**Robotic coffee kiosk: product brief**

**Who and why**
- Operators of malls, stations and office lobbies want to sell good coffee without staff on site.
- Customers order and pay at the kiosk, watch a robot make the drink, and take it away. The show draws them in, so the work must be visible from the front and both sides.

**What it serves**
- Coffee, milk, syrup and iced drinks, with a lid.
- Cups: 350 ml paper, 90 mm rim, 112 mm tall.
- Two customers can collect at the same time.

**Targets**
- Size: at most 1.75 m wide, 1.75 m deep and 2.2 m high, doors shut.
- Mass: under 950 kg, ready to sell. It is rolled to its place and then stands firm.
- Everything a customer touches lies 700 to 1,300 mm above the floor.
- 90 drinks between refills.
- One person refills it and lifts no more than 25 kg.
- Robot payload: 2 kg. Tool face to ISO 9409-1-50-4-M6, so that partners' tools fit.
- Milk is kept at 2 to 6 °C.

**Safety**
- No customer can reach the moving robot, even while collecting a drink.
- Nothing that closes on a hand pushes with more than 75 N.
- Surfaces within a customer's reach stand a 100 N push.
- Opening a service door stops all motion.

**Site**
- Indoors, 10 to 30 °C, free-standing, on a level floor.
- One 220 V, 50 Hz, 16 A socket. No water or drain connection.

**Business**
- 120 kiosks a year.
- Middle price: cost matters, but looks and uptime sell it.
- Processes and suppliers are open.

## Design

**What the socket, the cup and the hand decide**

Three things in the brief press hardest. The socket gives 3.5 kW, and a brewer alone wants 2 kW. The customer's hand must get a cup out of a cell in which a robot moves. And with no water or drain connection, every litre is carried in and out.

I buy the drink machines: a bean-to-cup brewer, an ice maker, a syrup unit and a milk fridge. Developing these for 120 kiosks a year makes no sense. The first three stand in a row at the back of a stainless counter 1,155 mm above the floor, with the fridge, supplies and electrics underneath.

**One arm in the middle**

A gantry could carry the cup. From the lid dispenser to the syrup nozzles it would need 1,129 mm of travel across, and 659 mm from front to back. Its rails would hang over open cups and cross the view. An arm needs one hole in the counter and can also swirl the cup, so I put one on the centre line, 312 mm behind the front face.

The farthest station, the lid dispenser, is 746 mm from the arm's axis. The gripper holds the cup 156 mm off the tool axis, which leaves 590 mm. Links of 280 and 225 mm and a 120 mm wrist reach 625 mm.

The shoulder sets the largest joint. I estimate 2.6 kg for the upper arm with its elbow, 1.4 kg for the forearm and 2.2 kg for the wrist. With each mass at its link's far end, the arm level, the tool pointing down and 2 kg on the flange, the shoulder needs 9.81 × (2.6 × 0.28 + 1.4 × 0.505 + 4.2 × 0.625) = 39.8 N m. A size 20 strain wave reducer is rated at 40 N m; a size 17, at 24, is too small. The elbow needs 9.81 × (1.4 × 0.225 + 4.2 × 0.345) = 17.3 N m, so size 17 serves there. Wrist pitch, with 1.3 kg of gripper and full cup, needs 9.81 × (2.2 × 0.12 + 1.3 × 0.276) = 6.1 N m against 7.8 from size 14. The base axis is vertical and only accelerates, and it takes a size 17. The last two wrist axes share size 14. Each joint has a 0.5 N m brake on the motor side, which holds 50 N m through 100:1, so the shoulder stays up without power.

A complete bought arm would save developing six joints. I build ours from bought reducers and motors in three module sizes, so that a failed joint is changed from a small stock. Whether that pays at 120 a year is not costed.

The links and corner housings are sand-cast A356, machined at their seats; a die for each would not pay at this volume. The modules have 1 mm of play behind their pilots, so the bores behind stay as cast. The round housings and flanges are turned from 6061, and the caps are printed in PA12. Wires run through the hollow joints. The gripper fingers close to a radius of 41 mm under a rim of 45 mm, so a full cup hangs on its rim and does not rely on friction.

**Getting a cup out without letting a hand in**

The simple way is a hatch at counter height. A 220 mm opening there would end at 1,375 mm, above the brief's limit, and would open straight into the cell. So each of two lifts takes its cup 324.5 mm down into a chamber, behind a hatch that spans 821 to 1,041 mm.

The counter's hole is 124 mm across. The 116 mm lift plate fills it when the lift is up. A lid of the same size, on a post one stroke higher, fills it when the lift is down, and the gap is 4 mm all round. A lift moves only with its shutter shut, and a shutter opens only with its lift down. A light grid covers each hatch.

Lifts and shutters share one drive: a 12 mm profile rail and a stepper with a brake and an 8 mm lead screw. The moving lift with a full cup weighs about 2.3 kg, or 23 N, against 50 N rated. The shutter's current is limited to 0.32 A, which at 157 N an ampere gives 50 N. It closes upward, so its weight takes from that.

**A cabinet to look into**

The frame is welded steel tube, mostly 40 mm square, with 2 mm skins cut by laser and folded or rolled. Neither needs tooling. Posts that take screws have 5 mm walls, which gives an M5 thread six turns. The fascia is a separate panel, shimmed between posts, because a welded frame will not hold its 2 mm gap by itself.

The window is one sheet of 8 mm acrylic, hot-bent round both front corners. It weighs about 16 kg; glass would weigh twice that. Over 20 K its 1,500 mm front grows 1,500 × 0.00007 × 20 = 2.1 mm, about 1 mm at each end. Foam tape 3 mm thick and 25 mm wide holds it and stretches and shears with that growth. Screws would need slots and would show.

The order screen leans back 17° on a shelf between the hatches. Its touch panel lies between 945 and 1,162 mm.

**Power, water and service**

With everything on, the kiosk draws 3.4 kW, or 15.5 A. Breakers and supplies sit in a vented steel box under the counter. Either stop button or any of six door switches cuts the kiosk's own drives: lifts and shutters through a relay of their own, the rest through two contactors in series. The brewer, the ice maker and the syrup unit keep their mains and lose only their release to pour. The fridge and the fans run on, and the ice maker still makes ice. The lid press has a self-locking screw, without which its 0.3 kg ram would sink when the power is cut.

Two 19 l bottles feed the machines. Six drains fall to a collector over a 20 l canister. Eight side doors give access: cups, lids and hoppers above, water, waste and milk below.

Assembly runs from the inside out. The frame is welded and coated, and gets its counter. Then come the electrical box, lifts, green rear wall, fascia, cup bay and brewer, supplies, doors, and the remaining machines. The arm is lowered in through the open front. Glazing and rear panels close the kiosk.

**Check against the brief**

*Size:* met. It is 1,544 mm wide over the plinth, 1,572 mm deep from screen shelf to plinth, and 2,000 mm high. *Mass:* 850 kg is my budget, to be weighed. On a level floor its four 300 kg castors carry about 213 kg each on average. Over a step two of them could take 425 kg, so it must be rolled on flat ground only. Four levelling feet then lift them 12 mm clear. The castors must be changed for 500 kg ones, no taller than these: even at 950 kg, two would carry 475 kg each if the mass lies midway between them. Where it lies must still be checked, and whether such castors come with an M16 stem. *Touch heights:* met, 821 to 1,162 mm. *View and two collections:* met by the window and the two hatches.

*90 drinks:* missed for black coffee. Cups suffice for 110 and lids for 120, but 19 l of brewer water fills only 54 cups of 350 ml. Ninety drinks need an average of 211 ml or less. The brewer must get a second 19 l bottle, since 90 × 0.35 = 31.5 l; this adds about 20 kg, and its place has to be worked out. Milk, at 16 l or 178 ml a drink, and beans, syrup, ice water and waste must be reckoned from the recipes. *Lifting:* met; the heaviest load is the waste canister, about 21 kg with 20 l in it. *Payload:* to be tested. With 2 kg centred on the tool axis and the tool pointing down, the shoulder has almost nothing to spare; a load held farther out must be lighter. The shoulder's torque must be recalculated with weighed links and with acceleration, before release. *Tool face:* met for the bolt circle, the recess's diameter and the dowel hole. The dowel is pressed in and stands out 7 mm, so a tool needs a hole for it. Screw heads in the recess let a tool's spigot enter by only 4 mm, so partners must shorten longer ones. The dowel must move into the gripper's mount, and the flange and its recess must be 3 mm deeper, to free 4 + 3 = 7 mm; the taught points shift with it. *Milk:* the fridge is rated for 2 to 6 °C, to be tested in a warm cabinet. The hose to the brewer is not cooled, so milk left in it must be drawn back or flushed out; how is to be settled with the brewer's maker.

*Reach to the robot and door stop:* met by the layout and the stop circuit, but for fans, compressors and the motors in the brewer, the ice maker and the syrup unit; to be proved on the first kiosk. The makers of brewer and syrup unit must confirm that losing the release stops their motors at once, and the ice maker's that it stops the dispensing of ice; otherwise their mains must be cut too. The cabinet's fans must be fed through the contactors too; whether milk and electronics then stay cool enough after a press of a stop button, with all doors shut, must still be checked. May the fridge and the ice maker run on inside their housings, to keep the milk cold and make ice? That is the buyer's to say. *Closing force:* met by calculation for a stalled shutter, 50 N; its impact is to be measured. The lifts push harder, but move only behind a shut shutter. *100 N push:* on the front rim of the lift plate it puts 124 MPa into the stainless arm below, against a yield of about 205. The shutter bends back 3 mm and then rests on the chamber's edges. The shutter's 3 mm acrylic, the fascia, the doors, the glazing, the screen and its shelf, the chambers and the lift posts are still to be tested.

*Socket:* not yet shown in steady running. The 15.5 A leaves only 0.5 A to spare, with 570 W for the supplies by estimate and without the compressors' power factor. The sum must be redone with the makers' currents; above 16 A, the ice maker must pause while the brewer heats. For about a second at the arm's peak the kiosk draws some 19 A, which the breaker should ride through; to be tested. *Temperature:* the glazing allows for it; the electronics are to be tested. *Cost:* not costed.

I accept some weak spots. More than about 165 N on the lift plate's rim bends its arm before the brake slips. Only the controller keeps the arm off the glazing. This one cannot stay: a safety-rated monitor of the joints must cut their power before the arm strikes; its stopping distance has to be worked out, and may cost speed. The ice maker breathes through the rear panel, so the kiosk needs free air behind it. The cup magazines end 164 mm under the ceiling and are filled eight cups at a time. The footprint of the optical sensor on the joint boards must be checked before boards are ordered. The lead screws and their nuts are drawn without threads, so how they run together is to be tested on the first lift and shutter.

The model below has none of these changes yet. I hold back its release for the joint monitor, the castors, the fans, the stop of brewer, ice maker and syrup unit, the shoulder's torque, the milk hose, the mains current, the brewer's second bottle and the tool flange, and for the buyer's answer on the fridge and the ice maker.

design.py (build123d, millimetres) builds the pieces and their assembly, and ends with product, the parts list, where each made piece names the folder of its shop programs. Its other words: bodies: what moves as one, the first standing still; joins: how the copies of a body hold; joints: a tree, each at 0 in the pose drawn; stops: copies that meet at the end of a range; couples: gears, screws, belts and cables; cables: drawn only; order: each copy with the way it comes from, and how far; show: about six seconds of the product at work; beside: lies by the product; slings: cloth or cord fast to two bodies; yearly: how many are made in a year; spec: the ratings, loads, sizes and flows of such a product; drives: what moves each axis; tools: tool points with their payload. Part 1 of 6:

FILE: design.py
"""Robot coffee kiosk: a glazed steel cabinet in which a six-axis arm serves drinks to two delivery lifts."""

import math
from collections import defaultdict, namedtuple
from contextlib import contextmanager
from functools import cache

from build123d import *


# ---------------------------------------------------------------- sheet gauges
THIN, SKIN, THICK, HEAVY = 1.5, 2, 3, 4
BEND_R = {THIN: 2, SKIN: 2.5, THICK: 4, HEAVY: 5}
EDGE_BREAK, SHORTEST_BREAK = 0.3, 10  # on the cut edges that a hand meets, from this length on

# ---------------------------------------------------------------- cabinet
WIDTH, DEPTH, HEIGHT, CORNER_R = 1500, 1290, 2000, 55
SIDE, BACK = WIDTH / 2, DEPTH / 2
FRONT = -BACK
FLOOR_Z, FLOOR_T, PLINTH_H, PLINTH_OUT, PLINTH_DEPTH, PLINTH_R = 175, 4, 65, 22, 1400, 60
PLINTH_Y = FRONT - PLINTH_OUT + PLINTH_DEPTH / 2
COUNTER_Z = 1155
SILL_Z, LINTEL_Z = 207, 1123  # the fascia and the lower doors lie between these
WINDOW_Z, ROOF_BAND_Z, WINDOW_END_Y = 1177, 1875, -297
GLAZING_T, GLAZING_LAP = 8, 28
TAPE_T, TAPE_W = 3, 25  # the foam tape between cabinet and glazing
SEAM_Y = -580  # the rolled corners end and the side skins begin
FOOT_X, FOOT_Y, FOOT_D = 703, 628, 80  # from the middle of the plinth

# welded frame
TUBE, TUBE_WALL, TUBE_R = 40, 3, 4
POST_WALL, POST_R = 5, 7.5  # the posts are tapped M5
BASE_TUBE_W, RAIL_W, RAIL_H, MULLION_T, MID_POST_W = 60, 50, 25, 20, 100
INNER_X, INNER_Y = SIDE - SKIN - TUBE, BACK - SKIN - TUBE  # inner faces of the posts
DECK_Z, ROOF_Z = COUNTER_Z - SKIN, HEIGHT - SKIN
BASE_Z, CEILING_Z = FLOOR_Z - FLOOR_T - TUBE, ROOF_Z - TUBE - SKIN
FRONT_POST_Y, GLAZING_POST_Y, MID_POST_Y, MULLION_Y = -609, -260, 87, 8
RAIL_START_Y = FRONT_POST_Y + TUBE / 2
BEAM_X, CENTRE_POST_Y, LIFT_BEAM_Y, REAR_BEAM_Y, ROOF_TIE_Y = 150, 80, -360, 430, 147
CASTOR_X, CASTOR_YS = 440, (-300, 350)
ARM_PLATE_T, EARTH_Z, TAB_H, DOOR_TAB_UP, COUNTER_TAB_Y = 12, 1090, 12, 40, 340
SHIM = 2  # room beside each panel that is screwed between two posts

# doors: the opening's first and last y, its bottom and top, the pitch of the hinges and of the locks
Opening = namedtuple("Opening", "y0 y1 z0 z1 hinges locks")
LOWER = Opening(SEAM_Y, 601, SILL_Z, LINTEL_Z, 330, 720)
GLAZED = Opening(-232, 32, 1197, 1895, 228, 586)
UPPER = Opening(142, 601, 1187, 1945, 251, 588)
DOOR_GAP, DOOR_DEPTH, HINGE_SWING, STRAP_SWING = 3, 16, 120, 110
LOWER_DOOR_W = (LOWER.y1 - LOWER.y0 - 3 * DOOR_GAP) / 2
PANE_T, PANE_MARGIN, PANE_STILE, PANE_LAP = 4, 16, 52, 9
PANE_STRIP_W, PANE_STRIP_L, PANE_STUD_PITCH = 11, 530, 170
HINGE_H, HINGE_D, HINGE_OUT, HINGE_PIN = 50, 12, 7, 6
KNUCKLE_H, DOG_H, KNUCKLE_PLAY = 20, 4, 0.5  # the play at each end of a knuckle takes up the scatter of three welded hinges
LOCK_INSET, LOCK_D, LOCK_FLATS, LOCK_L, CAM_L, CAM_W, CAM_SQUARE = 30, 19, 16, 43, 48, 18, 6  # the cam passes 1 mm behind its post
STRAP_AT, STRAP_IN, STRAP_DROP, STRAP_W, STRAP_T, BOSS_D, BOSS_H = 250, 30, 50, 20, 1.5, 16, 8
LIP_W, LIP_OUT, LIP_L, BUFFER_H, BUFFER_PITCH, DOOR_STOP_W, DOOR_STOP_L = 20, 14, 800, 6, 840, 20, 100

# rear panels
REAR_SPLIT_Z = 1133
REAR_SCREW_ZS = (250, 660, 1070, 1200, 1560, 1920)
COUNTER_DUCT, CEILING_DUCT, PANEL_DUCT, LAMP_DUCT, CHUTE_D = 50, 40, 16, 10, 76  # holes for cables and hoses
FAN, FAN_PITCH, FANS = 120, 105, ((480, 900), (480, 1800), (-108, 1800))  # x, z; the last draws off the brewer's heat
INLET, ISOLATOR, STOP_BUTTON, PANEL_HOLE, CORD_D = (250, 760), (250, 900), (250, 1040), 22.3, 8  # places as x, z
KEY_W, KEY_TO, BUTTON_L, ISOLATOR_L = 3.2, 13, 30, 45  # the notch of a 22.3 hole to IEC 60947-5-1; depths behind the panel

# fascia, hatches and order screen
FASCIA_W, FASCIA_GAP, FASCIA_FLANGE = 1364, 2, 48
FASCIA_Z, FASCIA_SCREW_PITCH = (SILL_Z + LINTEL_Z) / 2, 400
FASCIA_SCREW_ZS = [FASCIA_Z + k * FASCIA_SCREW_PITCH for k in (-1, 0, 1)]
RIB_L, RIB_FOOT, STIFFENER_L, STIFFENER_H, STIFFENER_ZS = 890, 22, 464, 30, (778, 1100)
OUTLINE_X, OUTLINE_Z0, OUTLINE_Z1, OUTLINE_R = 643, 247, 1087, 50
OUTLINE_STEP_Z, OUTLINE_STEP_X0, OUTLINE_STEP_X1, OUTLINE_W, OUTLINE_H = 382, 150, 305, 12, 6
HATCH_X, HATCH_Z, HATCH_W, HATCH_H, REVEAL = 420, 931, 180, 220, 45
GRID_L, GRID_W, GRID_T, GRID_IN, GRID_SLOT = HATCH_H + 20, 24, 13, 18, 4  # the light grid watches the whole height of its hatch
SURROUND_W, SURROUND_H, SURROUND_R, GLOW_T = 254, 292, 45, 8
GLOW_TAPE_T = 0.5  # elastic tape on both faces of each light guide, which lets it expand
SCREEN_W, SCREEN_H, SCREEN_T, SCREEN_R, SCREEN_LEAN = 420, 308, 58, 20, 17
SHELF_Z, SHELF_H, SHELF_OUT = 890, 52, 194
TOUCH_W, TOUCH_H, TOUCH_UP, VESA = 380, 226, 171, 100
SHELF_SCREWS = [(way * x, FRONT - out) for way in (-1, 1) for x, out in ((178, 19), (196, 25), (196, 70))]
SHELF_BUTTONS = {"Stop button": (-70, -55), "Reset switch": (50, -55)}  # under the shelf
FRONT_POST_X, FASCIA_POST_X = (w / 2 + SHIM + TUBE / 2 for w in (FASCIA_W, SCREEN_W))  # behind the fascia's edges and the shelf's cheeks

# ---------------------------------------------------------------- delivery lifts and shutters
PANEL_Y = LIFT_BEAM_Y - TUBE / 2 - HEAVY
PANEL_X0, PANEL_X1, PANEL_RIB = -205, 140, 30
Axis1D = namedtuple("Axis1D", "x z length")  # from the hatch's middle; the rail's lower end; its length
LIFT, SHUTTER = Axis1D(0, 710, 395), Axis1D(-160, 480, 320)
RAIL_END, RAIL_PITCH, BLOCK_L, BLOCK_H, BLOCK_PITCH = 10, 25, 45, 13, 20  # MGN12H
STOP_R = 2.75
LEAD, SCREW_OUT, NEMA, NEMA_PITCH, NEMA_PILOT, NEMA_L, NEMA_BRAKE_L = 8, 35, 42, 31, 22, 48, 30  # NEMA 17, Tr8x8
LIFT_AMPS, SHUTTER_AMPS, THRUST = 0.48, 0.32, 157  # the drivers' currents; N an ampere, from 0.33 N m/A and the screw's efficiency of 0.6
CARRIAGE_W, CARRIAGE_H, CARRIAGE_OUT, ARM_SCREW_PITCH = 44, 36, 60, 26
BRACKET_W, BRACKET_H, BRACKET_OUT, BRACKET_DROP, BRACKET_PITCH = 78, 36, 58, 2, 60
SENSOR_X, LIFT_SWITCH_LAP = 33, 3  # with the lift down, the carriage's lower edge lies LIFT_SWITCH_LAP below the middle of its safety switch
LIFT_Y, LIFT_PLATE_D, LIFT_PLATE_T, LIFT_ARM_W, LIFT_SCREW_PITCH = -524, 116, 10, 50, 44
LIFT_POST_X, LIFT_POST_W, LIFT_POST_T = 50.5, 32, 5
LIFT_GAP = 4  # all round plate and lid, in the counter's hole
CHAMBER_W, CHAMBER_Z, CHAMBER_FRONT, CHAMBER_BACK, CHAMBER_EAR = 186, 796, -589, -462, 24
CHAMBER_TOP, CHAMBER_PITCH, CHAMBER_LIP, CHAMBER_SLOT_UP, CUP_EYE_Z = 1150, 200, 24, 18, 880
SHUTTER_Y, SHUTTER_W, SHUTTER_TOP, SHUTTER_ARM_H, SHUTTER_PITCH = -595, 200, 1055, 40, 120
EDGE_T, EDGE_H, EDGE_GRIP = 6, 12, 8  # the shutter's soft edge

# ---------------------------------------------------------------- stations
WALL_Y, WALL_Z, WALL_STEP_X, WALL_STEP_Z, WALL_FLANGE = 60, 1437, 325, 1453, 45
WALL_SCREW_ZS = (1520, 1880)
DISPLAY_W, DISPLAY_H, DISPLAY_T, DISPLAY_Z = 940, 266, 36, 1821
BREWER_X, BREWER_W, BREWER_Y, BREWER_H, SPOUT_Y, TRAY_W = -108, 330, 202, 470, 135, 276
HOPPER_H, HOPPER_YS, HOPPER_XS, HOPPER_NECK_D, HOPPER_NECK_L = 155, (190, 440), ((-150, 10), (16, 80), (86, 150)), 40, 12
ICE_X, ICE_W, ICE_Y, ICE_H, ICE_HEAD_W, ICE_HEAD_Z, ICE_NOZZLE_Y = 196, 246, 167, 760, 200, 1362, 115
SYRUP_X, SYRUP_W, SYRUP_Y, SYRUP_Z, SYRUP_H, SYRUP_NOZZLE_Y = 548, 300, 165, 1243, 500, 112
UNIT_BACK, DRAIN_D, DRAIN_L, HOSE_D = 595, 76, 22, 20
ICE_DRAIN, TRAY_DRAIN, LEAK_SENSOR = (ICE_X, 128), (BREWER_X + 60, 162), (376, 92)
AIR_W, AIR_H, AIR_UPS, GASKET_W, GASKET_T, GASKET_SQUEEZE = 220, 280, (190, 560), 10, 6, 2  # the condenser's intake and exhaust
BAY_X0, BAY_X1, BAY_BACK = -700, -284, 345
LEDGE_W, LEDGE_OUT, LEDGE_SCREW_OUT = 90, 24, 16  # two ledges behind the green wall carry the front of the bay's shelf
CUP_XS, LID_X, MAGAZINE_Y, MAGAZINE_H, MAGAZINE_PITCH = (-345, -463), -581, 135, 350, 130
CUP_H, CUP_PITCH, CUPS, LID_PITCH, LIDS, LID_GUIDE = 112, 6, 55, 2.5, 120, 54
PRESS_X, PRESS_Y, PRESS_W, PRESS_L, PRESS_LOW, PRESS_H = -619, -292, 164, 266, 60, 138
PRESS_BAY_W, PRESS_BAY_L, PRESS_SILL, RAM_Z, RAM_STROKE = 66, 118, 20, 106, 60
RAM_X, RAM_Y, PLATEN_D, PLATEN_H, RAM_H, RAM_REACH, RAM_PITCH = 34, -70, 94, 12, 30, 64, 60  # RAM_X, RAM_Y: the cup's axis
NEST_X, NEST_Y, NEST_D, NEST_H = -430, -135, 90, 29
LIGHT_BAR_Z, LIGHT_BAR_L = 1297, 590
DOWNLIGHT_X, DOWNLIGHT_Y, MAGNET_D, MAGNET_T, MAGNET_PITCH = 515, -260, 15, 3, 54
DOOR_SWITCH_Z, DOOR_SWITCH_IN, DOOR_SWITCH_T, DOOR_SWITCH_PITCH = 1700, 14, 11, 36
LOWER_SWITCH_Z, SWITCH_REACH, TARGET_W = 900, 21, 14  # SWITCH_REACH: from the post to the middle of both faces
RING_D, RING_W, RING_T = 262, 35, 10
WET_TRAY_W, WET_TRAY_L, WET_TRAY_X, WET_TRAY_Y, WET_TRAY_H = 460, 928, 445, 130, 30
COLLECTOR_W, COLLECTOR_L, COLLECTOR_H, COLLECTOR_Z, COLLECTOR_PITCH, TAIL_L = 120, 130, 70, 570, 140, 20
TANK_W, TANK_L, TANK_H, TANK_MOUTH = 340, 230, 300, (75, -60)
PLATE_W, PLATE_Z0, PLATE_Z1, DIN_L, DIN_ZS = 410, 225, 1065, 380, (955, 805, 635)  # electrical plate
CASE_W, CASE_H, CASE_DEPTH, CASE_LAP, CASE_PITCH, CASE_PLAY = 400, 830, 255, 24, 600, 0.3  # the box round it
CASE_Z = (PLATE_Z0 + PLATE_Z1) / 2
ENTRY_OUT, ENTRY_COLUMNS, ENTRY_ROWS, ENTRY_PITCH = 188, 5, 9, 12  # a cable entry plate in each side of the box
IO_W, IO_H, IO_Z, IO_PITCH = 150, 100, 475, (140, 90)
IO_MOTORS, IO_SENSORS = [(34 * k - 51, 42) for k in range(4)], [(14 * k - 49, -42) for k in range(8)]  # the board's plugs
IO_SUPPLY, IO_LOGIC, IO_LINK = (-68, -14), (-68, 4), (68, -14)
BOX_W, BOX_H, BOX_X, BOX_Z = 180, 120, 100, 325

# ---------------------------------------------------------------- arm
ARM_Y = -333
SHOULDER_H, UPPER_ARM, FOREARM, WRIST_2, WRIST_3 = 223, 280, 225, 120, 88
POSE = dict(base=2, lean=22, fold=126, tool=32)
SEAM = 1  # air between two links
FOOT_R, FOOT_H, FLARE_R, BASE_H, BASE_PCD, BASE_SEAT, BASE_HOLLOW = 63, 26, 150, 128, 110, 24, (76, 60)
SHOULDER_R, ELBOW_R, WRIST_R = 43, 38, 33
BAND_W, BAND_T, BAND_STRETCH = 9.5, 1, 0.01
SPIGOT_L, FLANGE_T, NECK_LIP, NECK_DOWEL, NECK_SLOT = 14, 10, 2.25, 4, 9.5  # NECK_LIP: full wall between a neck's end and its band
CAP_WALL, LINK_WALL, HUB_FLOOR, COVER_T, COVER_R, COVER_WALL = 2, 4, 8, 7, 6, 3
CAP_SEAT, CAP_NOTCH, NOTCH_FLARE = 3, 5, 5  # each head lies in a notch that opens to the side, by 5 degrees a wall, and leaves no skin
CAP_LUG_W, CAP_LUG_IN = 9, 3.6  # the lug behind each notch, and how far it stands in from the screw
WRIST_3_FACE, WRIST_3_BACK, END_CAP_T, END_CAP_PCD = 74, 49, 6, 58.5
TOOL_D, TOOL_PILOT, TOOL_PCD, TOOL_RECESS, LEAD_HOLE = 63, 31.5, 50, 7, 5  # ISO 9409-1-50-4-M6

# Joint modules, by the size of their strain wave gear
Size = namedtuple("Size", "name body flange pcd screw bolts out_d out_pcd out_screw bearing spline teeth stator stack rotor tie_pcd tie_l watts rated peak grams")
SIZE_20 = Size("20", 70, 83, 77, 3, 12, 52, 40, 4, 16, 36, 50, 52, 20, 30, 60, 40, 200, 40, 80, (640, 210))
SIZE_17 = Size("17", 60, 73, 67, 3, 8, 44, 32, 4, 15, 33, 42, 44, 18, 26, 50.5, 40, 150, 24, 54, (440, 140))
SIZE_14 = Size("14", 52, 63, 58, 2.5, 6, 36, 24, 3, 14, 30, 35, 38, 14, 24, 43.5, 35, 60, 7.8, 28, (270, 80))
RATIO, JOINT_SPEED = 100, 135
SEAT, PROUD, PILOT_L = 7, 3, 1.5  # the module's flange lies SEAT below the housing's end; its output stands PROUD above
DOWEL_TIGHT, DOWEL_SLIP, DOWEL_OUT = 2.98, 3.02, 4  # holes of the 3 m6 dowel in the hub and in the output ring; how far it stands out of the hub
BEARING_ID, BEARING_OD, BEARING_W, BEARING_LIP, BEARING_SEAT = 15, 24, 5, 21, 24.02  # 6802; the front one is bonded in its seat, G6
FLOATING_SEAT, SPRING_GAP, SPRING_FREE = 24.02, 1, 1.5  # the rear bearing slides in its seat, G6, against a wave spring
FRONT_WALL, REAR_WALL, MODULE_PLAY = 7, 6, 1  # MODULE_PLAY: all round, in the cast bore
CUP_SEAT, OUTPUT_FLOOR, RACE, SEAL_W = 4, 6.5, 2, 3  # the flexspline's full-length cup lies inside the output bearing
SHAFT_D, SHAFT_END_D, SHAFT_BORE, CABLE_TUBE_D, CABLE_HOLE = 17, 14, 11, 10, 12
BRAKE_D, BRAKE_L, BRAKE_PCD = 37, 11, 30
MOTOR_LEAD, BRAKE_LEAD, LEAD_BUSH = (16.3, 30), (16.3, 165), 4.5  # radius and angle of two leads
BOARD_D, BOARD_HOLE, BOARD_T, BOARD_PCD, BOARD_UP, CODE_TRACK_R = 50, 10.5, 1.6, 44, 18, 11
BUS_IN, BUS_OUT, BUS_HEIGHT, BUS_PITCH = 23, 11, 1.7, 4.7  # mouths of the bus sockets from the axis and above the board; minus, CAN and plus lie side by side

# Corner housings: radius, neck length, length to the module's end, where the cap begins, the neck's spigot, the cap's screws
Corner = namedtuple("Corner", "r neck face cap spigot screws size")
SHOULDER = Corner(SHOULDER_R, SHOULDER_H - BASE_H - SEAM, 63, 45, 76, (-4, -32), SIZE_20)
WRIST = Corner(WRIST_R, 51, 74, 36, 56, (-4, -26), SIZE_14)
WRIST_3_NECK = WRIST_2 - WRIST.face - SEAM

# Flat links: length, end radii, depth from the cover to the hub's and the barrel's face, and the beam's depth at even steps
Link = namedtuple("Link", "length r0 r1 hub barrel depths screws hub_size size")
UPPER_LINK = Link(UPPER_ARM, SHOULDER_R, ELBOW_R, 51, 91, (39, 38, 37, 36, 36, 38, 46, 63, 84), (65, 135, 205), SIZE_20, SIZE_17)
FORE_LINK = Link(FOREARM, ELBOW_R, WRIST_R, 39, 82, (34, 33, 32, 31, 31, 33, 40, 55, 73), (55, 110, 165), SIZE_17, SIZE_14)

# Gripper, from the tool flange: z out of the flange, x toward the cup
GRIP_X, GRIP_T, GRIP_W, GRIP_Z0, GRIP_Z1, GRIP_PITCH = 42, 45, 120, -46, 12, (48, 22)
MOUNT_T, MOUNT_LEG, MOUNT_H, MOUNT_SPIGOT = 8, 6, 40, 2
JAW_L, JAW_W, JAW_Y, JAW_TRAVEL, JAW_GRIP, PINION_D = 14, 20, 6, 20, 2, 8  # the pads meet the cup JAW_GRIP before the jaws are shut
CUP_X, FINGER_R0, FINGER_R1, FINGER_T, FINGER_TIP, PAD_T = 156, 42.5, 47.5, 25, 50, 1.5

# ---------------------------------------------------------------- screws
PITCH = {2.5: 0.45, 3: 0.5, 4: 0.7, 5: 0.8, 6: 1, 16: 2}
CLEAR = {2.5: 2.9, 3: 3.4, 4: 4.5, 5: 5.5, 6: 6.6, 16: 17}
CLINCH_HOLE = {4: 5.4, 5: 6.4}
CAP_HEAD = {2.5: 4.5, 3: 5.5, 4: 7, 5: 8.5, 6: 10}
KEY = {2.5: 2, 3: 2.5, 4: 3, 5: 4, 6: 5}
UP, DOWN, RIGHT, LEFT, AFT, FORE = (0, 0, 1), (0, 0, -1), (1, 0, 0), (-1, 0, 0), (0, 1, 0), (0, -1, 0)
ON_FLOOR = (Align.CENTER, Align.CENTER, Align.MIN)


# ================================================================ modelling helpers
Drilled = namedtuple("Drilled", "kind at along d depth blind sink", defaults=(False, 0))


def clear(at, along, thread, depth, sink=0):
    return Drilled("plain", at, along, CLEAR[thread], depth, False, sink)


def tapped(at, along, thread, depth, blind=False):
    return Drilled("tap", at, along, thread, depth, blind)


def drill(holes):
    """Cuts holes in the part being built. A blind thread has its core hole and the drill's point below it."""
    tools = []
    for hole in holes:
        r = hole.d / 2
        wall = [(hole.sink / 2, -0.5), (hole.sink / 2, 0), (r, hole.sink / 2 - r)] if hole.sink else [(r, -0.5)]
        wall.append((r, hole.depth))
        if hole.blind and hole.kind == "tap":
            core = r - PITCH[hole.d] / 2
            wall += [(core, hole.depth), (core, hole.depth + 3 * PITCH[hole.d])]
        tip = wall[-1][1] + hole.blind * wall[-1][0] / math.tan(math.radians(59))
        tools.append(Plane(hole.at, z_dir=hole.along) * Solid.revolve(Plane.XZ * outline([(0, -0.5), *wall, (0, tip)]), 360, Axis.Z))
    add(tools, mode=Mode.SUBTRACT)


def polar(r, angle, z=0):
    return r * math.cos(math.radians(angle)), r * math.sin(math.radians(angle)), z


def ring(pcd, count, z=0, start=0):
    return [polar(pcd / 2, start + 360 * k / count, z) for k in range(count)]


def grid(dx, dy):
    return [(x * dx / 2, y * dy / 2) for x in (-1, 1) for y in (-1, 1)]


def outline(points):
    """A face through points (u, v); a third number rounds that corner."""
    runs = []
    for k, p in enumerate(points):
        here = Vector(*p[:2])
        if len(p) < 3 or not p[2]:
            runs.append([here])
            continue
        a, b = ((Vector(*q[:2]) - here).normalized() for q in (points[k - 1], points[(k + 1) % len(points)]))
        half = math.acos(a.dot(b)) / 2
        runs.append([here + a * (p[2] / math.tan(half)), here + (a + b).normalized() * (p[2] / math.sin(half) - p[2]), here + b * (p[2] / math.tan(half))])
    edges = []
    for run, following in zip(runs, runs[1:] + runs[:1]):
        if len(run) == 3:
            edges.append(Edge.make_three_point_arc(*run))
        if (following[0] - run[-1]).length > 1e-6:
            edges.append(Edge.make_line(run[-1], following[0]))
    face = Face(Wire(edges))
    return face if face.normal_at().Z > 0 else -face


def bent(points, t, r=None):
    """The section of a folded strip: one face runs through the points, and the metal lies to their left."""
    r, line = r or BEND_R[t], [Vector(*p) for p in points]
    ways = [(b - a).normalized() for a, b in zip(line, line[1:])]
    near, far = [], []
    for p, a, b in zip(line, ways[:1] + ways, ways + ways[-1:]):
        turn = a.cross(b).Z
        q = p + Vector(-a.Y - b.Y, a.X + b.X) * (t / (1 + a.dot(b)))
        radii = (0, 0) if abs(turn) < 1e-9 else (r + t, r) if turn > 0 else (r, r + t)
        near.append((p.X, p.Y, radii[0]))
        far.append((q.X, q.Y, radii[1]))
    return outline(near + far[::-1])


def sweep_section(section, plane, start, end, mode=Mode.ADD):
    """Extrudes a section along a plane's normal, from start to end."""
    extrude(plane.offset(start) * section, amount=end - start, dir=plane.z_dir, mode=mode)


def flange(corner, inward, along_leg, width, height, t):
    """Folds a flange up from a sheet's edge; corner is the middle of the fold's outer edge."""
    plane = Plane(corner, x_dir=inward, z_dir=Vector(inward).cross(Vector(along_leg)))
    sweep_section(bent([(0, height), (0, 0), (BEND_R[t] + t + 1, 0)], t), plane, -width / 2, width / 2)


def pan(x0, x1, y0, y1, t, ends, sides, way=UP):
    """A sheet whose outer face lies on z = 0, with its four edges folded one way."""
    fold = BEND_R[t] + t
    block(x0 + fold, x1 - fold, y0 + fold, y1 - fold, *sorted((0, way[2] * t)))
    for x, inward in ((x0, RIGHT), (x1, LEFT)):
        flange((x, (y0 + y1) / 2, 0), inward, way, y1 - y0 - 2 * fold - 1, ends, t)
    for y, inward in ((y0, AFT), (y1, FORE)):
        flange(((x0 + x1) / 2, y, 0), inward, way, x1 - x0 - 2 * fold - 1, sides, t)


def deburred(panel, t=SKIN):
    """A panel that is too large to tumble, with its cut edges broken on both faces; clinch holes and corner reliefs stay as cut."""
    across = lambda edge: abs(edge.length - t) < 1e-4
    with BuildPart() as finished:
        add(panel)
        cut_faces = finished.faces().filter_by(lambda face: face.area > SHORTEST_BREAK * t and any(map(across, face.edges())))
        chamfer([edge for edge in cut_faces.edges() if not across(edge)], EDGE_BREAK)
    return finished.part


def block(x0, x1, y0, y1, z0, z1, r=0, mode=Mode.ADD):
    """A box between its faces; r rounds its upright edges."""
    sweep_section(outline([(x0, y0, r), (x1, y0, r), (x1, y1, r), (x0, y1, r)]), Plane.XY, z0, z1, mode)


def cut_block(*faces, r=0):
    block(*faces, r, Mode.SUBTRACT)


def pin(d, at, along, length, mode=Mode.ADD):
    add(Solid.make_cylinder(d / 2, length, Plane(at, z_dir=along)), mode=mode)


def pierce(d, places, along=UP, length=20):
    """Round holes through a sheet, at places on its face."""
    add([Solid.make_cylinder(d / 2, length, Plane(Vector(p) - Vector(along) * (length / 2), z_dir=along)) for p in places], mode=Mode.SUBTRACT)


def turn(profile, angle=360, mode=Mode.ADD):
    """Revolves a profile of (r, z) about Z."""
    revolve(Plane.XZ * outline(profile), Axis.Z, angle, mode=mode)


def sleeve(inner, outer, z0, z1, mode=Mode.ADD):
    turn([(inner / 2, z0), (outer / 2, z0), (outer / 2, z1), (inner / 2, z1)], mode=mode)


def hexagon(across, z0, z1, mode=Mode.ADD):
    sweep_section(outline([p[:2] for p in ring(across / math.cos(math.pi / 6), 6)]), Plane.XY, z0, z1, mode)


def sector(r, start, end):
    """A slice of a disc, drawn wide enough to cut or trim one."""
    return outline([(0, 0), *(polar(2 * r, start + (end - start) * k / 4)[:2] for k in range(5))])


# ================================================================ standard parts
@cache
def make_screw(standard, d, length):
    """ISO 4762 cap, ISO 7380 button and ISO 10642 countersunk screws."""
    r, tip = d / 2, [(0, -length), (0.38 * d, -length), (d / 2, 0.12 * d - length)]
    head = {"ISO4762": [(r, 0), (CAP_HEAD[d] / 2, 0), (CAP_HEAD[d] / 2, 0.9 * d), (0.45 * CAP_HEAD[d], d)],
            "ISO7380": [(r, 0), (0.95 * d, 0), (0.95 * d, 0.08 * d), (0.86 * d, 0.22 * d), (0.42 * d, 0.55 * d)],
            "ISO10642": [(r, -0.62 * d), (1.12 * d, 0)]}[standard]
    top = head[-1][1]
    with BuildPart() as screw:
        turn([*tip, *head, (0, top)])
        hexagon(KEY[d] * (1 if standard == "ISO4762" else 0.8), top - 0.45 * d, top, Mode.SUBTRACT)
    return screw.part


def make_nut(d, across, height):
    with BuildPart() as nut:
        hexagon(across, 0, height)
        pin(d, (0, 0, 0), UP, height, Mode.SUBTRACT)
    return nut.part


def make_dowel(d, length):
    with BuildPart() as dowel:
        Cylinder(d / 2, length, align=ON_FLOOR)
        chamfer(dowel.edges().filter_by(GeomType.CIRCLE), 0.1 * d)
    return dowel.part


def make_ring(inner, outer, z0, z1):
    with BuildPart() as piece:
        sleeve(inner, outer, z0, z1)
    return piece.part


def make_clinch_nut(d):
    with BuildPart() as nut:
        sleeve(d, {4: 7.9, 5: 8.7}[d], 0, 2)
        sleeve(d, CLINCH_HOLE[d], -0.9, 0)
    return nut.part


def make_clinch_stud(d, length):
    """Its head is pressed flush into the sheet, and is left undrawn."""
    return make_ring(0, d, 0, length)


def make_shim():
    """Picked to suit the welded frame, and pushed in from behind.."""
    with BuildPart() as shim:
        block(-12, 12, -12, 12, 0, SHIM, 2)
        cut_block(-3, 3, -16, 3, 0, SHIM, r=2.9)
    return shim.part


def make_grommet(hole, t):
    """Pressed into a sheet from its face at z = 0.."""
    r = hole / 2
    with BuildPart() as grommet:
        turn([(r - 1.5, -t), (r - 0.2, -t), (r + 0.15, 0.4 - t), (r + 0.15, 0), (r + 3, 0), (r + 3, 1.5, 1), (r - 1.5, 1.5, 1)])
    return grommet.part


def make_standoff(d, across, length):
    """Hexagon spacer: stud below z = 0, thread in its top."""
    with BuildPart() as spacer:
        hexagon(across, 0, length)
        pin(d, (0, 0, 0), DOWN, 4)
        pin(d, (0, 0, length), DOWN, 6, Mode.SUBTRACT)
    return spacer.part


# ================================================================ frame
# Each tube lies along its own z from 0; w is along its x, h along its y.
Tube = namedtuple("Tube", "w h length holes wall r", defaults=((), TUBE_WALL, TUBE_R))
BASE_RAIL_L = 2 * FOOT_Y + BASE_TUBE_W
CROSS_RAIL_L = 2 * FOOT_X - BASE_TUBE_W
PLATE_SCREW_ZS = (PLATE_Z0 + 24, PLATE_Z1 - 24)


def side_holes(zs, foot, thread, face=TUBE / 2):
    """Threads in a post's -y wall, at heights above the floor."""
    return [tapped((0, -face, z - foot), AFT, thread, POST_WALL) for z in zs]


def post(w, length, holes):
    return Tube(w, TUBE, length, holes, POST_WALL, POST_R)


SWITCH_HOLES = [hole((way * MID_POST_W / 2, DOOR_SWITCH_IN - TUBE / 2, DOOR_SWITCH_Z - DECK_Z + up * DOOR_SWITCH_PITCH / 2), (-way, 0, 0), thread, POST_WALL)
                for way in (-1, 1) for hole, up, thread in ((tapped, -1, 4), (clear, 0, 6), (tapped, 1, 4))]
MULLION_HOLES = [tapped((TUBE / 2, 0, LOWER_SWITCH_Z - FLOOR_Z + up * DOOR_SWITCH_PITCH / 2), LEFT, 4, TUBE_WALL) for up in (-1, 1)]


TUBES = {
    "Base rail": Tube(BASE_TUBE_W, TUBE, BASE_RAIL_L, [clear((0, -TUBE / 2, BASE_RAIL_L / 2 + y), AFT, 16, TUBE_WALL) for y in (-FOOT_Y, FOOT_Y)]),
    "Base cross rail": Tube(BASE_TUBE_W, TUBE, CROSS_RAIL_L),
    "Castor rail": Tube(BASE_TUBE_W, TUBE, CROSS_RAIL_L, [clear((0, -TUBE / 2, CROSS_RAIL_L / 2 + x), AFT, 16, TUBE_WALL) for x in (-CASTOR_X, CASTOR_X)]),
    "Front post": post(TUBE, DECK_Z - FLOOR_Z, side_holes(FASCIA_SCREW_ZS, FLOOR_Z, 5)),
    "Fascia post": post(TUBE, DECK_Z - RAIL_H - FLOOR_Z, side_holes(FASCIA_SCREW_ZS, FLOOR_Z, 5)),
    "Rear post": post(TUBE, ROOF_Z - FLOOR_Z, side_holes(REAR_SCREW_ZS, FLOOR_Z, 5)),
    "Centre post": post(TUBE, DECK_Z - TUBE - FLOOR_Z, side_holes((*PLATE_SCREW_ZS, EARTH_Z), FLOOR_Z, 5)),
    "Mullion": Tube(TUBE, MULLION_T, DECK_Z - RAIL_H - FLOOR_Z, MULLION_HOLES),
    "Side rail": Tube(RAIL_W, RAIL_H, INNER_Y - RAIL_START_Y),
    "Front rail": Tube(RAIL_W, RAIL_H, 2 * FRONT_POST_X - TUBE),
    "Cross rail": Tube(TUBE, TUBE, 2 * INNER_X),
    "Long beam": Tube(TUBE, TUBE, INNER_Y - FRONT - SKIN - RAIL_W),
    "Short beam": Tube(TUBE, TUBE, SIDE - SKIN - RAIL_W - BEAM_X - TUBE / 2),
    "Glazing post": post(TUBE, ROOF_Z - TUBE - DECK_Z, side_holes((LIGHT_BAR_Z + 10, LIGHT_BAR_Z + LIGHT_BAR_L - 10), DECK_Z, 4)),
    "Mid post": post(MID_POST_W, ROOF_Z - TUBE - DECK_Z, side_holes(WALL_SCREW_ZS, DECK_Z, 5) + SWITCH_HOLES),
    "Roof rail": Tube(TUBE, TUBE, INNER_Y - RAIL_START_Y),
}


def make_tube(name):
    w, h, length, holes, wall, r = TUBES[name]
    with BuildPart() as tube:
        with BuildSketch():
            RectangleRounded(w, h, r)
            RectangleRounded(w - 2 * wall, h - 2 * wall, r - wall, mode=Mode.SUBTRACT)
        extrude(amount=length)
        if holes:
            drill(holes)
    return tube.part


BASE_BOLTS = ring(BASE_PCD, 4, start=45)
BASE_DOWEL = polar(BASE_PCD / 2, 90)
RING_LIGHT = (0, ARM_Y + RING_D / 2 - RING_W - 10)
ARM_PLATE_HOLES = [clear((0, RING_LIGHT[1] - ARM_Y, 0), DOWN, 6, ARM_PLATE_T), *(tapped(p, DOWN, 6, ARM_PLATE_T) for p in BASE_BOLTS), Drilled("ream", BASE_DOWEL, DOWN, 6, ARM_PLATE_T)]


def make_arm_plate():
    half = BEAM_X - TUBE / 2
    with BuildPart() as plate:
        block(-half, half, -half, half, -ARM_PLATE_T, 0, 5)
        pierce(PANEL_HOLE, [(0, 0, 0)], UP, 3 * ARM_PLATE_T)
        drill(ARM_PLATE_HOLES)
    return plate.part


def make_levelling_foot():
    with BuildPart() as foot:
        turn([(0, 5), (FOOT_D / 2, 5), (FOOT_D / 2, 16, 3), (15, 34), (0, 34)])
        hexagon(24, 34, 56)
        pin(16, (0, 0, 56), UP, 90)
    return foot.part


def make_castor():
    """Stem castor, which the feet lift clear of the floor; wheel and swivel are drawn as one."""
    with BuildPart() as castor:
        pin(16, (0, 0, 0), UP, 25)
        pin(62, (0, 0, 0), DOWN, 16)
        for x in (-22, 19):
            sweep_section(outline([(-28, -14), (28, -14), (44, -80, 12), (10, -80, 12)]), Plane.YZ, x, x + 3)
        pin(80, (-17, 26, -66), RIGHT, 34)
        pin(12, (-24, 26, -66), RIGHT, 48)
    return castor.part


# ================================================================ skins
def make_floor():
    with BuildPart() as floor:
        with BuildSketch():
            RectangleRounded(WIDTH + 2 * PLINTH_OUT, PLINTH_DEPTH, PLINTH_R)
        extrude(amount=-FLOOR_T)
    return floor.part


def make_plinth_skirt():
    x, y = SIDE + PLINTH_OUT, -PLINTH_DEPTH / 2
    with BuildPart() as skirt:
        sweep_section(bent([(-x, 0), (-x, y), (x, y), (x, 0)], SKIN, PLINTH_R - SKIN), Plane.XY, 0, PLINTH_H - FLOOR_T)
    return skirt.part


def wrap(end_y, out=0, t=SKIN):
    """The plan of a strip that runs round both front corners."""
    x, y = SIDE + out, FRONT - out
    return bent([(-x, end_y), (-x, y), (x, y), (x, end_y)], t, CORNER_R + out - t)


def make_front_skin():
    half = FASCIA_W / 2 + FASCIA_GAP
    with BuildPart() as skin:
        sweep_section(wrap(SEAM_Y), Plane.XY, FLOOR_Z, WINDOW_Z)
        cut_block(-half, half, FRONT - 1, FRONT + 5, SILL_Z, LINTEL_Z)
    return skin.part


def make_corner_rib():
    """Ties a rolled corner to its post, behind a hinge.."""
    x, y, post_x, post_y = SIDE - SKIN, FRONT + SKIN, FRONT_POST_X + TUBE / 2, FRONT_POST_Y - TUBE / 2
    start, end = post_x - TUBE + POST_R, SEAM_Y - 2
    with BuildPart() as rib:
        sweep_section(outline([(start, y), (x, y, CORNER_R - SKIN), (x, end), (post_x, end), (post_x, post_y, POST_R), (start, post_y)]), Plane.XY, -THICK / 2, THICK / 2)
    return rib.part


def make_roof_band():
    with BuildPart() as band:
        sweep_section(wrap(SEAM_Y), Plane.XY, 0, HEIGHT - ROOF_BAND_Z)
    return band.part


GLAZING_H = ROOF_BAND_Z - WINDOW_Z + 2 * GLAZING_LAP


def make_glazing():
    with BuildPart() as glazing:
        sweep_section(wrap(WINDOW_END_Y + GLAZING_LAP, TAPE_T + GLAZING_T, GLAZING_T), Plane.XY, 0, GLAZING_H)
    return glazing.part


def make_glazing_tape():
    """Runs round the window in the middle of the lap, and lets the glazing expand. Its four strips are drawn as one."""
    margin = (GLAZING_LAP - TAPE_W) / 2
    with BuildPart() as tape:
        sweep_section(wrap(WINDOW_END_Y + margin + TAPE_W, TAPE_T, TAPE_T), Plane.XY, margin, GLAZING_H - margin)
        cut_block(-WIDTH, WIDTH, -DEPTH, WINDOW_END_Y + margin, margin + TAPE_W, GLAZING_H - margin - TAPE_W)
    return tape.part


def make_side_skin():
    """Drawn in the cabinet's y and z."""
    with BuildPart() as skin:
        block(SEAM_Y, BACK, FLOOR_Z, HEIGHT, 0, SKIN)
        cut_block(SEAM_Y - 1, WINDOW_END_Y, WINDOW_Z, ROOF_BAND_Z, 0, SKIN)
        for opening in (LOWER, GLAZED, UPPER):
            cut_block(*opening[:4], 0, SKIN)
    return skin.part


DOWNLIGHTS = [(x, DOWNLIGHT_Y) for x in (-DOWNLIGHT_X, DOWNLIGHT_X)]


def make_roof():
    x, y, r = SIDE - SKIN, BACK - SKIN, CORNER_R - SKIN
    with BuildPart() as roof:
        sweep_section(outline([(-x, -y, r), (x, -y, r), (x, y), (-x, y)]), Plane.XY, 0, SKIN)
    return roof.part


CEILING_DUCTS = [(x, WALL_Y + 40) for x in (-660, 360)]
LIGHT_BAR_DUCTS = [(way * (INNER_X - 14), GLAZING_POST_Y) for way in (-1, 1)]


def make_ceiling():
    with BuildPart() as ceiling:
        block(0.5 - INNER_X, INNER_X - 0.5, RAIL_START_Y - 30, ROOF_TIE_Y + TUBE / 2, 0, SKIN, 2)
        pierce(CEILING_DUCT, CEILING_DUCTS)
        pierce(LAMP_DUCT, DOWNLIGHTS + LIGHT_BAR_DUCTS)
    return ceiling.part


REAR_SCREW_X = INNER_X + TUBE / 2


def keyed_hole():
    """For a 22 mm switch, whose lug keeps it from turning."""
    return Face(Wire.make_circle(PANEL_HOLE / 2)) + outline([(-KEY_W / 2, 0), (KEY_W / 2, 0), (KEY_W / 2, KEY_TO), (-KEY_W / 2, KEY_TO)])


def make_rear_panel(upper):
    """Drawn in the cabinet's x and z, with fans, vent slots on the other side, and the ice maker's two grilles.."""
    z0, z1 = (REAR_SPLIT_Z + 1, HEIGHT) if upper else (FLOOR_Z, REAR_SPLIT_Z - 1)
    with BuildPart() as panel:
        with BuildSketch():
            with Locations((0, (z0 + z1) / 2)):
                Rectangle(WIDTH - 2 * SKIN - 1, z1 - z0)
            with Locations(*((x, z) for x in (-REAR_SCREW_X, REAR_SCREW_X) for z in REAR_SCREW_ZS if z0 < z < z1)):
                SlotOverall(CLEAR[5] + 3 * SHIM, CLEAR[5] + 1, mode=Mode.SUBTRACT)
            with Locations(*((x, z) for x, z in FANS if z0 < z < z1)):
                with GridLocations(1, 12, 1, 8):
                    SlotOverall(88, 7, mode=Mode.SUBTRACT)
                with Locations(*grid(FAN_PITCH, FAN_PITCH)):
                    Circle(CLEAR[4] / 2, mode=Mode.SUBTRACT)
            with Locations((-FANS[0][0], z0 + 230)), GridLocations(130, 16, 2, 8):
                SlotOverall(110, 7, mode=Mode.SUBTRACT)
            if upper:
                with Locations(*((ICE_X, COUNTER_Z + up) for up in AIR_UPS)), GridLocations(108, 12, 2, 22):
                    SlotOverall(100, 8, mode=Mode.SUBTRACT)
            else:
                with Locations(INLET):
                    Circle(PANEL_HOLE / 2, mode=Mode.SUBTRACT)
                with Locations(ISOLATOR, STOP_BUTTON):
                    add(keyed_hole(), mode=Mode.SUBTRACT)
        extrude(amount=SKIN)
    return panel.part


def half_frame(width, height, past=0):
    """The section of one of two like angles that are welded round an opening; its upright leg runs on past the other's end."""
    x, y = width / 2 + THIN, height / 2 + THIN
    return bent([(THIN - x, -y), (x, -y), (x, y + past)], THIN)


def make_air_duct():
    """Two of these lead from a grille of the ice maker to its grille in the rear panel.."""
    with BuildPart() as duct:
        sweep_section(half_frame(AIR_W, AIR_H), Plane.XY, SKIN, BACK - UNIT_BACK - GASKET_T + GASKET_SQUEEZE)
    return duct.part


def make_duct_gasket():
    with BuildPart() as gasket:
        with BuildSketch():
            Rectangle(AIR_W + THIN + GASKET_W, AIR_H + THIN + GASKET_W)
            Rectangle(AIR_W + THIN - GASKET_W, AIR_H + THIN - GASKET_W, mode=Mode.SUBTRACT)
        extrude(amount=-GASKET_T)
    return gasket.part


PRESS_FEET = [(PRESS_X - 30, PRESS_Y + y) for y in (-20, 100)]
BREWER_FEET = [(BREWER_X + x, y) for x in (-110, 110) for y in (260, 540)]
ICE_FEET = [(ICE_X + x, y) for x in (-90, 90) for y in (260, 540)]
SYRUP_FEET = [(SYRUP_X + x, y) for x in (-SYRUP_W / 2 + 16, SYRUP_W / 2 - 16) for y in (260, 540)]
BAY_FEET = [(x, BAY_BACK + 20) for x in (BAY_X0 + 60, BAY_X1 - 60)]
NEST_FEET = [(NEST_X, NEST_Y), (NEST_X + 52, NEST_Y + 52)]
DUCT_Y = 500
DUCTS = dict(brewer=(BREWER_X + 118, DUCT_Y), ice=(ICE_X + 40, DUCT_Y), syrup=(SYRUP_X, DUCT_Y), left=(-500, DUCT_Y), right=(360, DUCT_Y), press=(PRESS_X - 30, PRESS_Y + 40))
CHUTE = (BREWER_X + 28, 245)
SMALL_DUCTS = [RING_LIGHT, (NEST_FEET[1][0] + 11, NEST_FEET[1][1] + 11)]


def make_counter():
    x, y, r, neck, step = SIDE - SKIN - 0.5, FRONT + SKIN + 0.5, CORNER_R - SKIN - 0.5, INNER_X - 1, GLAZING_POST_Y - TUBE / 2 - 1
    with BuildPart() as counter:
        sweep_section(outline([(-x, y, r), (x, y, r), (x, step), (neck, step), (neck, BACK - SKIN), (-neck, BACK - SKIN), (-neck, step), (-x, step)]), Plane.XY, -SKIN, 0)
        pierce(2 * FOOT_R + 4, [(0, ARM_Y)])
        pierce(LIFT_PLATE_D + 2 * LIFT_GAP, [(x, LIFT_Y) for x in (-HATCH_X, HATCH_X)])
        pierce(CLEAR[5], PRESS_FEET + BREWER_FEET + ICE_FEET + SYRUP_FEET + BAY_FEET + NEST_FEET)
        pierce(COUNTER_DUCT, DUCTS.values())
        pierce(DRAIN_D + 0.1, [ICE_DRAIN, TRAY_DRAIN])
        pierce(CHUTE_D, [CHUTE])
        pierce(6, SMALL_DUCTS)
    return counter.part


# ================================================================ doors
# A door's x runs from its hinged edge, y along its height from the middle, z outward from its face.
def door_size(opening):
    width = LOWER_DOOR_W if opening is LOWER else opening.y1 - opening.y0 - 2 * DOOR_GAP
    return width, opening.z1 - opening.z0 - 2 * DOOR_GAP


def lock_places(opening):
    return [(door_size(opening)[0] - LOCK_INSET, y, 0) for y in (-opening.locks / 2, opening.locks / 2)]


PANE_STRIP_XS = (PANE_MARGIN - PANE_STRIP_W / 2, door_size(GLAZED)[0] - PANE_STILE + PANE_STRIP_W / 2)
PANE_STUD_YS = [(k - 1.5) * PANE_STUD_PITCH for k in range(4)]
PANE_STUDS = [(x, y) for x in PANE_STRIP_XS for y in PANE_STUD_YS]


def make_door(opening, locks=True):
    width, height = door_size(opening)
    with BuildPart() as door:
        pan(0, width, -height / 2, height / 2, SKIN, DOOR_DEPTH, DOOR_DEPTH, DOWN)
        if locks:
            for place in lock_places(opening):  # the double-D cut-out of a 19 x 16 cam lock
                with BuildSketch(Plane(place)):
                    Circle(LOCK_D / 2 + 0.15)
                    Rectangle(2 * LOCK_D, LOCK_FLATS + 0.3, mode=Mode.INTERSECT)
                extrude(amount=-SKIN, mode=Mode.SUBTRACT)
        if opening is GLAZED:
            cut_block(PANE_MARGIN, width - PANE_STILE, PANE_MARGIN - height / 2, height / 2 - PANE_MARGIN, -SKIN, 0, r=3)
            pierce(3, PANE_STUDS, UP, 2 * SKIN)
    return door.part


def make_door_pane():
    width, height = door_size(GLAZED)
    edge = PANE_MARGIN - PANE_LAP
    with BuildPart() as pane:
        block(edge, width - PANE_STILE + PANE_LAP - 2, edge - height / 2, height / 2 - edge, -SKIN - PANE_T, -SKIN, 3)
        for x, y in PANE_STUDS:  # notches, in which the pane can expand
            way = math.copysign(1, x - width / 2)
            cut_block(*sorted((x - way * 2.5, x + way * 10)), y - 3.5, y + 3.5, -SKIN - PANE_T, -SKIN, r=2.5)
        for y in (up * (height / 2 + DOOR_GAP - DOOR_TAB_UP) for up in (-1, 1)):  # passes the earth tab of either door
            cut_block(0, SKIN + TAB_H + 1, y - 6, y + 6, -SKIN - PANE_T, -SKIN, r=2)
    return pane.part


def make_pane_strip():
    """Clamps a long edge of the pane from inside, and takes a push on it.."""
    with BuildPart() as strip:
        block(-PANE_STRIP_W / 2, PANE_STRIP_W / 2, -PANE_STRIP_L / 2, PANE_STRIP_L / 2, -THICK, 0, 2)
        pierce(CLEAR[3] + 0.2, [(0, y) for y in PANE_STUD_YS])
    return strip.part


def make_hinge_leaf(on_door):
    """Weld-on stop hinge about z: x points along the door, y outward. Dogs on the knuckles end the narrow doors' swing."""
    way, dog = (1, (-80, 90 - HINGE_SWING / 2)) if on_door else (-1, (90 + HINGE_SWING / 2, 260))
    middle, fork = KNUCKLE_H / 2, KNUCKLE_H / 2 + DOG_H + KNUCKLE_PLAY
    with BuildPart() as leaf:
        for up in (-1, 1):
            sleeve(0, HINGE_D, *sorted(up * z for z in ((middle, middle + DOG_H) if on_door else (fork - DOG_H, fork))))
        sweep_section(sector(HINGE_D, *dog), Plane.XY, -HINGE_H, HINGE_H, Mode.INTERSECT)
        for z0, z1 in [(-middle, middle)] if on_door else [(-HINGE_H / 2, -fork), (fork, HINGE_H / 2)]:
            sleeve(0, HINGE_D, z0, z1)
            block(*sorted((way * 2, way * 8)), -HINGE_OUT, -3, z0, z1)
        block(*sorted((way * 6.5, way * 14)), -HINGE_OUT, -4, -HINGE_H / 2, HINGE_H / 2)
        pierce(HINGE_PIN + 0.1 * on_door, [(0, 0, 0)], UP, 2 * HINGE_H)
    return leaf.part


def make_lock_body():
    with BuildPart() as body:
        turn([(6.05, -LOCK_L), (LOCK_D / 2, -LOCK_L), (LOCK_D / 2, 0), (13, 0), (13, 3), (10, 7), (6.05, 7)])
        with BuildSketch(Plane.XY.offset(-LOCK_L)):
            Circle(7.5)
            add(sector(8, -20, 110), mode=Mode.INTERSECT)
        extrude(amount=3, mode=Mode.SUBTRACT)
        for way in (-1, 1):
            cut_block(-LOCK_D, LOCK_D, *sorted((way * LOCK_FLATS / 2, way * LOCK_D)), -LOCK_L, 0)
    return body.part


PLUG_THREAD = [tapped((0, 0, -LOCK_L - HEAVY + 0.1), UP, 4, 10)]


def make_lock_plug():
    with BuildPart() as plug:
        with BuildSketch(Plane.XY.offset(-LOCK_L)):
            Circle(7.4)
            add(sector(8, -20, 20), mode=Mode.INTERSECT)
        extrude(amount=2.9)
        sleeve(0, 12, -LOCK_L - 0.1, 7.5)
        block(-CAM_SQUARE / 2, CAM_SQUARE / 2, -CAM_SQUARE / 2, CAM_SQUARE / 2, -LOCK_L - HEAVY + 0.1, -LOCK_L - 0.1)
        cut_block(-1, 1, -4, 4, 1, 8)
        drill(PLUG_THREAD)
    return plug.part


def make_lock_cam():
    """Turns in behind the post.."""
    with BuildPart() as cam:
        block(-CAM_W / 2, CAM_L, -CAM_W / 2, CAM_W / 2, -HEAVY, 0, 6)
        half = CAM_SQUARE / 2 + 0.1
        cut_block(-half, half, -half, half, -HEAVY, 0)
    return cam.part


def make_strip(width, length):
    """A door's lip or its stop.."""
    with BuildPart() as strip:
        block(0, width, -length / 2, length / 2, -THICK, 0)
    return strip.part


# A check strap is drawn in its door's x, y and z, from the underside of the rail above the door.
STRAP_ENDS = [((0, -BOSS_H, -STRAP_IN), FORE), ((0, -STRAP_DROP, -SKIN - BOSS_H), DOWN)]  # on the frame's boss, and on the door's


def strap_length():
    """From screw to screw, with the door at the end of its swing."""
    fixed, moving = (Vector(p) + (STRAP_AT + DOOR_GAP / 2, 0, -HINGE_OUT) for p, _ in STRAP_ENDS)
    return (moving.rotate(Axis.Y, -STRAP_SWING) - fixed).length

def make_check_strap():
    """Hangs in a loop while the door is shut.."""
    (_, top, inner), (_, eye, outer) = (p for p, _ in STRAP_ENDS)
    back = inner - 14
    low = (top + eye + (inner - back) + (outer - back) - strap_length()) / 2 - 8
    with BuildPart() as strap:
        sweep_section(bent([(eye + 9, outer), (low, outer), (low, back), (top, back), (top, inner + 9)], STRAP_T, 4), Plane.YZ, -STRAP_W / 2, STRAP_W / 2)
        for p, way in STRAP_ENDS:
            pierce(CLEAR[5], [p], way, 6)
    return strap.part


def make_earth_tab():
    """With its push-on receptacle.."""
    with BuildPart() as tab:
        block(-4.5, 4.5, -12, 12, 0, 1)
        block(-1.5, 1.5, -3.5, 3.5, 1, TAB_H)
    return tab.part


# ================================================================ fascia
# The fascia's pieces are drawn in the cabinet's x and z, with their own z outward from the face.
SCREEN_DUCT, OUTLINE_DUCT = (0, SHELF_Z + SHELF_H / 2), (0, OUTLINE_Z1)
HATCH_LIGHTS = [(x, HATCH_Z - HATCH_H / 2 - 18) for x in (-HATCH_X, HATCH_X)]


def make_fascia():
    with BuildPart() as fascia:
        pan(-FASCIA_W / 2, FASCIA_W / 2, SILL_Z + FASCIA_GAP, LINTEL_Z - FASCIA_GAP, SKIN, FASCIA_FLANGE, DOOR_DEPTH, DOWN)
        for x in (-HATCH_X, HATCH_X):
            cut_block(x - HATCH_W / 2, x + HATCH_W / 2, HATCH_Z - HATCH_H / 2, HATCH_Z + HATCH_H / 2, -SKIN, 0, r=2)
        pierce(24, [SCREEN_DUCT])
        pierce(6, [OUTLINE_DUCT, *HATCH_LIGHTS])
        pierce(CLEAR[5] + 1, [(x, z, FRONT - FRONT_POST_Y) for x in (-FASCIA_W / 2, FASCIA_W / 2) for z in FASCIA_SCREW_ZS], RIGHT)
    return fascia.part


def make_fascia_rib(length, depth, screwed=False):
    """An angle that is spot-welded behind the fascia. Two upright ones pass the screen's load to the fascia posts.."""
    with BuildPart() as rib:
        sweep_section(bent([(0, -depth), (0, -SKIN), (-RIB_FOOT, -SKIN)], SKIN), Plane.XZ, -length / 2, length / 2)
        if screwed:
            pierce(CLEAR[5] + 1, [(0, z - FASCIA_Z, FRONT - FRONT_POST_Y) for z in FASCIA_SCREW_ZS], RIGHT)
        else:
            for way in (-1, 1):  # either end may pass in front of a post
                cut_block(-SKIN, 0, *sorted((way * (length / 2 - TUBE - 2 * SHIM), way * length)), -depth, FRONT - FRONT_POST_Y + TUBE / 2 + SHIM)
    return rib.part


def make_light_outline():
    right = [(OUTLINE_STEP_X0, OUTLINE_STEP_Z), (OUTLINE_STEP_X1, OUTLINE_Z0), (OUTLINE_X, OUTLINE_Z0), (OUTLINE_X, OUTLINE_Z1)]
    with BuildPart() as light:
        with BuildSketch():
            middle = outline([(x, z, OUTLINE_R) for x, z in right] + [(-x, z, OUTLINE_R) for x, z in right[::-1]])
            offset(middle, OUTLINE_W / 2)
            offset(middle, -OUTLINE_W / 2, mode=Mode.SUBTRACT)
        extrude(amount=OUTLINE_H)
    return light.part


def make_hatch_plate(t, inset=0, lit=False):
    with BuildPart() as plate:
        with BuildSketch():
            RectangleRounded(SURROUND_W, SURROUND_H, SURROUND_R)
            RectangleRounded(HATCH_W + 2 * inset, HATCH_H + 2 * inset, 2, mode=Mode.SUBTRACT)
            if lit:
                with Locations((0, HATCH_LIGHTS[0][1] - HATCH_Z)):
                    RectangleRounded(64, 10, 1, mode=Mode.SUBTRACT)
        extrude(amount=t)
    return plate.part


def make_edge_light():
    """Lies in a light guide, and feeds it.."""
    with BuildPart() as light:
        block(-30, 30, -4, 4, 0, 6)
    return light.part


def make_hatch_reveal():
    """Two of these line a hatch. The slot for the light grid runs from sill to lintel."""
    x, y = HATCH_W / 2 + THIN, HATCH_H / 2 + THIN
    with BuildPart() as reveal:
        sweep_section(half_frame(HATCH_W, HATCH_H, GRID_L / 2 - y), Plane.XY, -SKIN - REVEAL, -SKIN)
        cut_block(x - 8, x, -y, y, -GRID_IN - GRID_SLOT / 2, -GRID_IN + GRID_SLOT / 2)
    return reveal.part


def make_light_grid():
    """Looks across the hatch in front of the shutter, through the slot in the reveal.."""
    with BuildPart() as bar:
        block(0, GRID_T, -GRID_L / 2, GRID_L / 2, -GRID_W / 2, GRID_W / 2)
    return bar.part


LEAN = math.radians(SCREEN_LEAN)
BEZEL_FOOT = SHELF_OUT - SKIN / math.cos(LEAN)  # from the fascia to the back of the bezel


def make_screen_shelf():
    """Drawn from the middle of its lower edge on the fascia."""
    x = SCREEN_W / 2
    with BuildPart() as shelf:
        sweep_section(bent([(x, 0), (x, SHELF_H), (-x, SHELF_H), (-x, 0)], SKIN), Plane.XZ, 0, SHELF_OUT)
        knee = SHELF_H - SKIN - BEND_R[SKIN] - 1
        sweep_section(outline([(-BEZEL_FOOT, 0), (-BEZEL_FOOT + knee * math.tan(LEAN), knee), (-BEZEL_FOOT + SHELF_H * math.tan(LEAN), knee),
                               (-BEZEL_FOOT + SHELF_H * math.tan(LEAN), SHELF_H), (-SHELF_OUT - 1, SHELF_H), (-SHELF_OUT - 1, 0)]), Plane.YZ, -x, x, Mode.SUBTRACT)
        pierce(CLINCH_HOLE[5], [(x, y - FRONT, SHELF_H) for x, y in SHELF_SCREWS])
        pierce(30, [(0, -145, SHELF_H)])
    return shelf.part


def make_shelf_floor():
    with BuildPart() as floor:
        block(SKIN - SCREEN_W / 2, SCREEN_W / 2 - SKIN, 1 - BEZEL_FOOT, 0, 0, SKIN)
        pierce(5, [(120, -90), *((120 + x, y - 90) for x, y, _ in ring(22, 6) + ring(44, 12))])  # speaker grille
        for place in SHELF_BUTTONS.values():
            sweep_section(keyed_hole(), Plane(place), 0, SKIN, Mode.SUBTRACT)
    return floor.part


# The screen's pieces: y up the leaning face from its lower edge, z outward.
SCREEN_FRAME = Plane((0, FRONT - SHELF_OUT, SHELF_Z), x_dir=RIGHT, z_dir=(0, -math.cos(LEAN), math.sin(LEAN)))
TOUCH_THREADS = [tapped((x, TOUCH_UP + y, SKIN - SCREEN_T), UP, 4, 8) for x, y in grid(VESA, VESA)]  # VESA 100


def on_shelf(z):
    """How far up the leaning face the shelf's top lies, at z from that face."""
    return (SHELF_H - z * math.sin(LEAN)) / math.cos(LEAN)


def make_screen_bezel():
    x = SCREEN_W / 2
    with BuildPart() as bezel:
        sweep_section(outline([(-x, 0), (x, 0), (x, SCREEN_H, SCREEN_R), (-x, SCREEN_H, SCREEN_R)]), Plane.XY, -SKIN, 0)
        cut_block(-TOUCH_W / 2 - 0.5, TOUCH_W / 2 + 0.5, TOUCH_UP - TOUCH_H / 2 - 0.5, TOUCH_UP + TOUCH_H / 2 + 0.5, -SKIN, 0, r=3)
    return bezel.part


def make_screen_hood():
    x = SCREEN_W / 2
    with BuildPart() as hood:
        sweep_section(bent([(x, 0), (x, SCREEN_H), (-x, SCREEN_H), (-x, 0)], SKIN, SCREEN_R - SKIN), Plane.XY, -SCREEN_T, -SKIN)
        sweep_section(outline([(-1, 0), (on_shelf(0), 0), (on_shelf(-SCREEN_T), -SCREEN_T), (-1, -SCREEN_T)]), Plane.YZ, -x, x, Mode.SUBTRACT)
    return hood.part
